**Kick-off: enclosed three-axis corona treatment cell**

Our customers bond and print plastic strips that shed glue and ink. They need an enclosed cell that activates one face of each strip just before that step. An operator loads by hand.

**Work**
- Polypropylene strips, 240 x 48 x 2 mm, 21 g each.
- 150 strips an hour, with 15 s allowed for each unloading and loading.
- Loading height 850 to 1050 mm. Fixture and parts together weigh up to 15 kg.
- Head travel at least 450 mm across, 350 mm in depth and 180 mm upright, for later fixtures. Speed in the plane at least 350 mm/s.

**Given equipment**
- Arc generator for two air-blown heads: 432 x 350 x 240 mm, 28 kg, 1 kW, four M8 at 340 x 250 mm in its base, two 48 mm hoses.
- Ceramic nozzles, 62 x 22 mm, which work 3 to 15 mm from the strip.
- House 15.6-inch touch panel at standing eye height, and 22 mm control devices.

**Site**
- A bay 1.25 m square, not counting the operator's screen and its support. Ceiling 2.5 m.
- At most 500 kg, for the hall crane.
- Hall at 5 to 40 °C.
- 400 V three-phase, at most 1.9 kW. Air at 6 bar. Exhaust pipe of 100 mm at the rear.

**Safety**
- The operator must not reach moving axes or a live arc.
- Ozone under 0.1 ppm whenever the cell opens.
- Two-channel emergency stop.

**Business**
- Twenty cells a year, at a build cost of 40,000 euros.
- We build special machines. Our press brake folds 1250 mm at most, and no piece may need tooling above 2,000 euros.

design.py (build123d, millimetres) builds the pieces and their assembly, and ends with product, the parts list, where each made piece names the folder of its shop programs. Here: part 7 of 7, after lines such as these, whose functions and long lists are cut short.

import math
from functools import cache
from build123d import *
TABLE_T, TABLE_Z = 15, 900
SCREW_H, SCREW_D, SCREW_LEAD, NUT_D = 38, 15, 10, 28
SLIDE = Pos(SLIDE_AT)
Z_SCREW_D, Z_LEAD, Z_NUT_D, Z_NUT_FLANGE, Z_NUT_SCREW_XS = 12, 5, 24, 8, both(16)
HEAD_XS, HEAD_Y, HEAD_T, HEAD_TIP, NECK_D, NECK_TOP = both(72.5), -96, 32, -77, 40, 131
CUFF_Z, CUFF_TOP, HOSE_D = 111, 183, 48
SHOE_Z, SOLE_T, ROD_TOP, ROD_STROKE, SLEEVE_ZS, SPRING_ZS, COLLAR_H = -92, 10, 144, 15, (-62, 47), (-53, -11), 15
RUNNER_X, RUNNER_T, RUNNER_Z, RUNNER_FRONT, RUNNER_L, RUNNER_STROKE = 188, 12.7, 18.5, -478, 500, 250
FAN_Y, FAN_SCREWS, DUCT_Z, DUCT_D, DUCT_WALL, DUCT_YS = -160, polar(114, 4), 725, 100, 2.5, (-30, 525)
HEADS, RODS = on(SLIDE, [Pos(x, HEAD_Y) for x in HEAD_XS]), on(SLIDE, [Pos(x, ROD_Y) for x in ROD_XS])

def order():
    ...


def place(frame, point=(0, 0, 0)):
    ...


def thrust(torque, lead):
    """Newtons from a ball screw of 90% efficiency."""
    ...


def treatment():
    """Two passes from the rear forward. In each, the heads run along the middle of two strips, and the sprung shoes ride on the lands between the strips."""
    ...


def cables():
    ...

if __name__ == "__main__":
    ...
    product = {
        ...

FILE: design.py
        "drives": [
            {"joint": "Y", "by": ["Y stator-1", "Y rotor-1"], "rated": thrust(0.64, SCREW_LEAD), "peak": thrust(1.9, SCREW_LEAD), "speed": 400},
            {"joint": "X", "by": ["X stator-1", "X rotor-1"], "rated": thrust(0.32, SCREW_LEAD), "peak": thrust(0.96, SCREW_LEAD), "speed": 400},
            # the belt takes 6% of the Z motor's torque
            {"joint": "Z", "by": ["Z stator-1", "Z rotor-1"], "rated": thrust(0.3, Z_LEAD), "peak": thrust(0.9, Z_LEAD), "speed": 250, "brake": True},
        ],
        "tools": [{"on": "Head carrier-1", "at": place(SLIDE, (0, HEAD_Y, HEAD_TIP)), "payload_kg": 2}],
        "springs": [{"copy": f"Rod spring-{k + 1}", "from": [f"rod {k + 1}", place(at, (0, 0, SPRING_ZS[0]))], "to": ["slide", place(at, (0, 0, SPRING_ZS[1]))]} for k, at in enumerate(RODS)],
        "cables": cables(),
        "order": order(),
        "carries": [{"on": ["Drawer plate-1"], "newtons": 150}],
        "show": [
            {"move": {"runners": RUNNER_STROKE, "drawer": RUNNER_STROKE}, "seconds": 0.8},
            {"move": {"runners": 0, "drawer": 0}, "seconds": 0.8},
            *treatment(),
            {"move": {"X": 380, "Y": 200, "Z": 100}, "seconds": 0.7},
            {"move": {"X": 0, "Y": 0, "Z": 0}, "seconds": 1},
        ],
        "spec": {"grams": 420000, "volts": 400, "watts": 1900, "flows": [
            {"of": "air", "bar": 0.003, "in": [13.5, FAN_Y, TABLE_Z - 5], "out": [0, DUCT_YS[1] - 5, DUCT_Z], "bore": 10},
            *[{"of": "air", "bar": 0.05, "in": place(at, (0, 0, CUFF_TOP - 5)), "out": place(at, (0, 8, HEAD_TIP + 3)), "bore": 5} for at in HEADS],
        ]},
    }
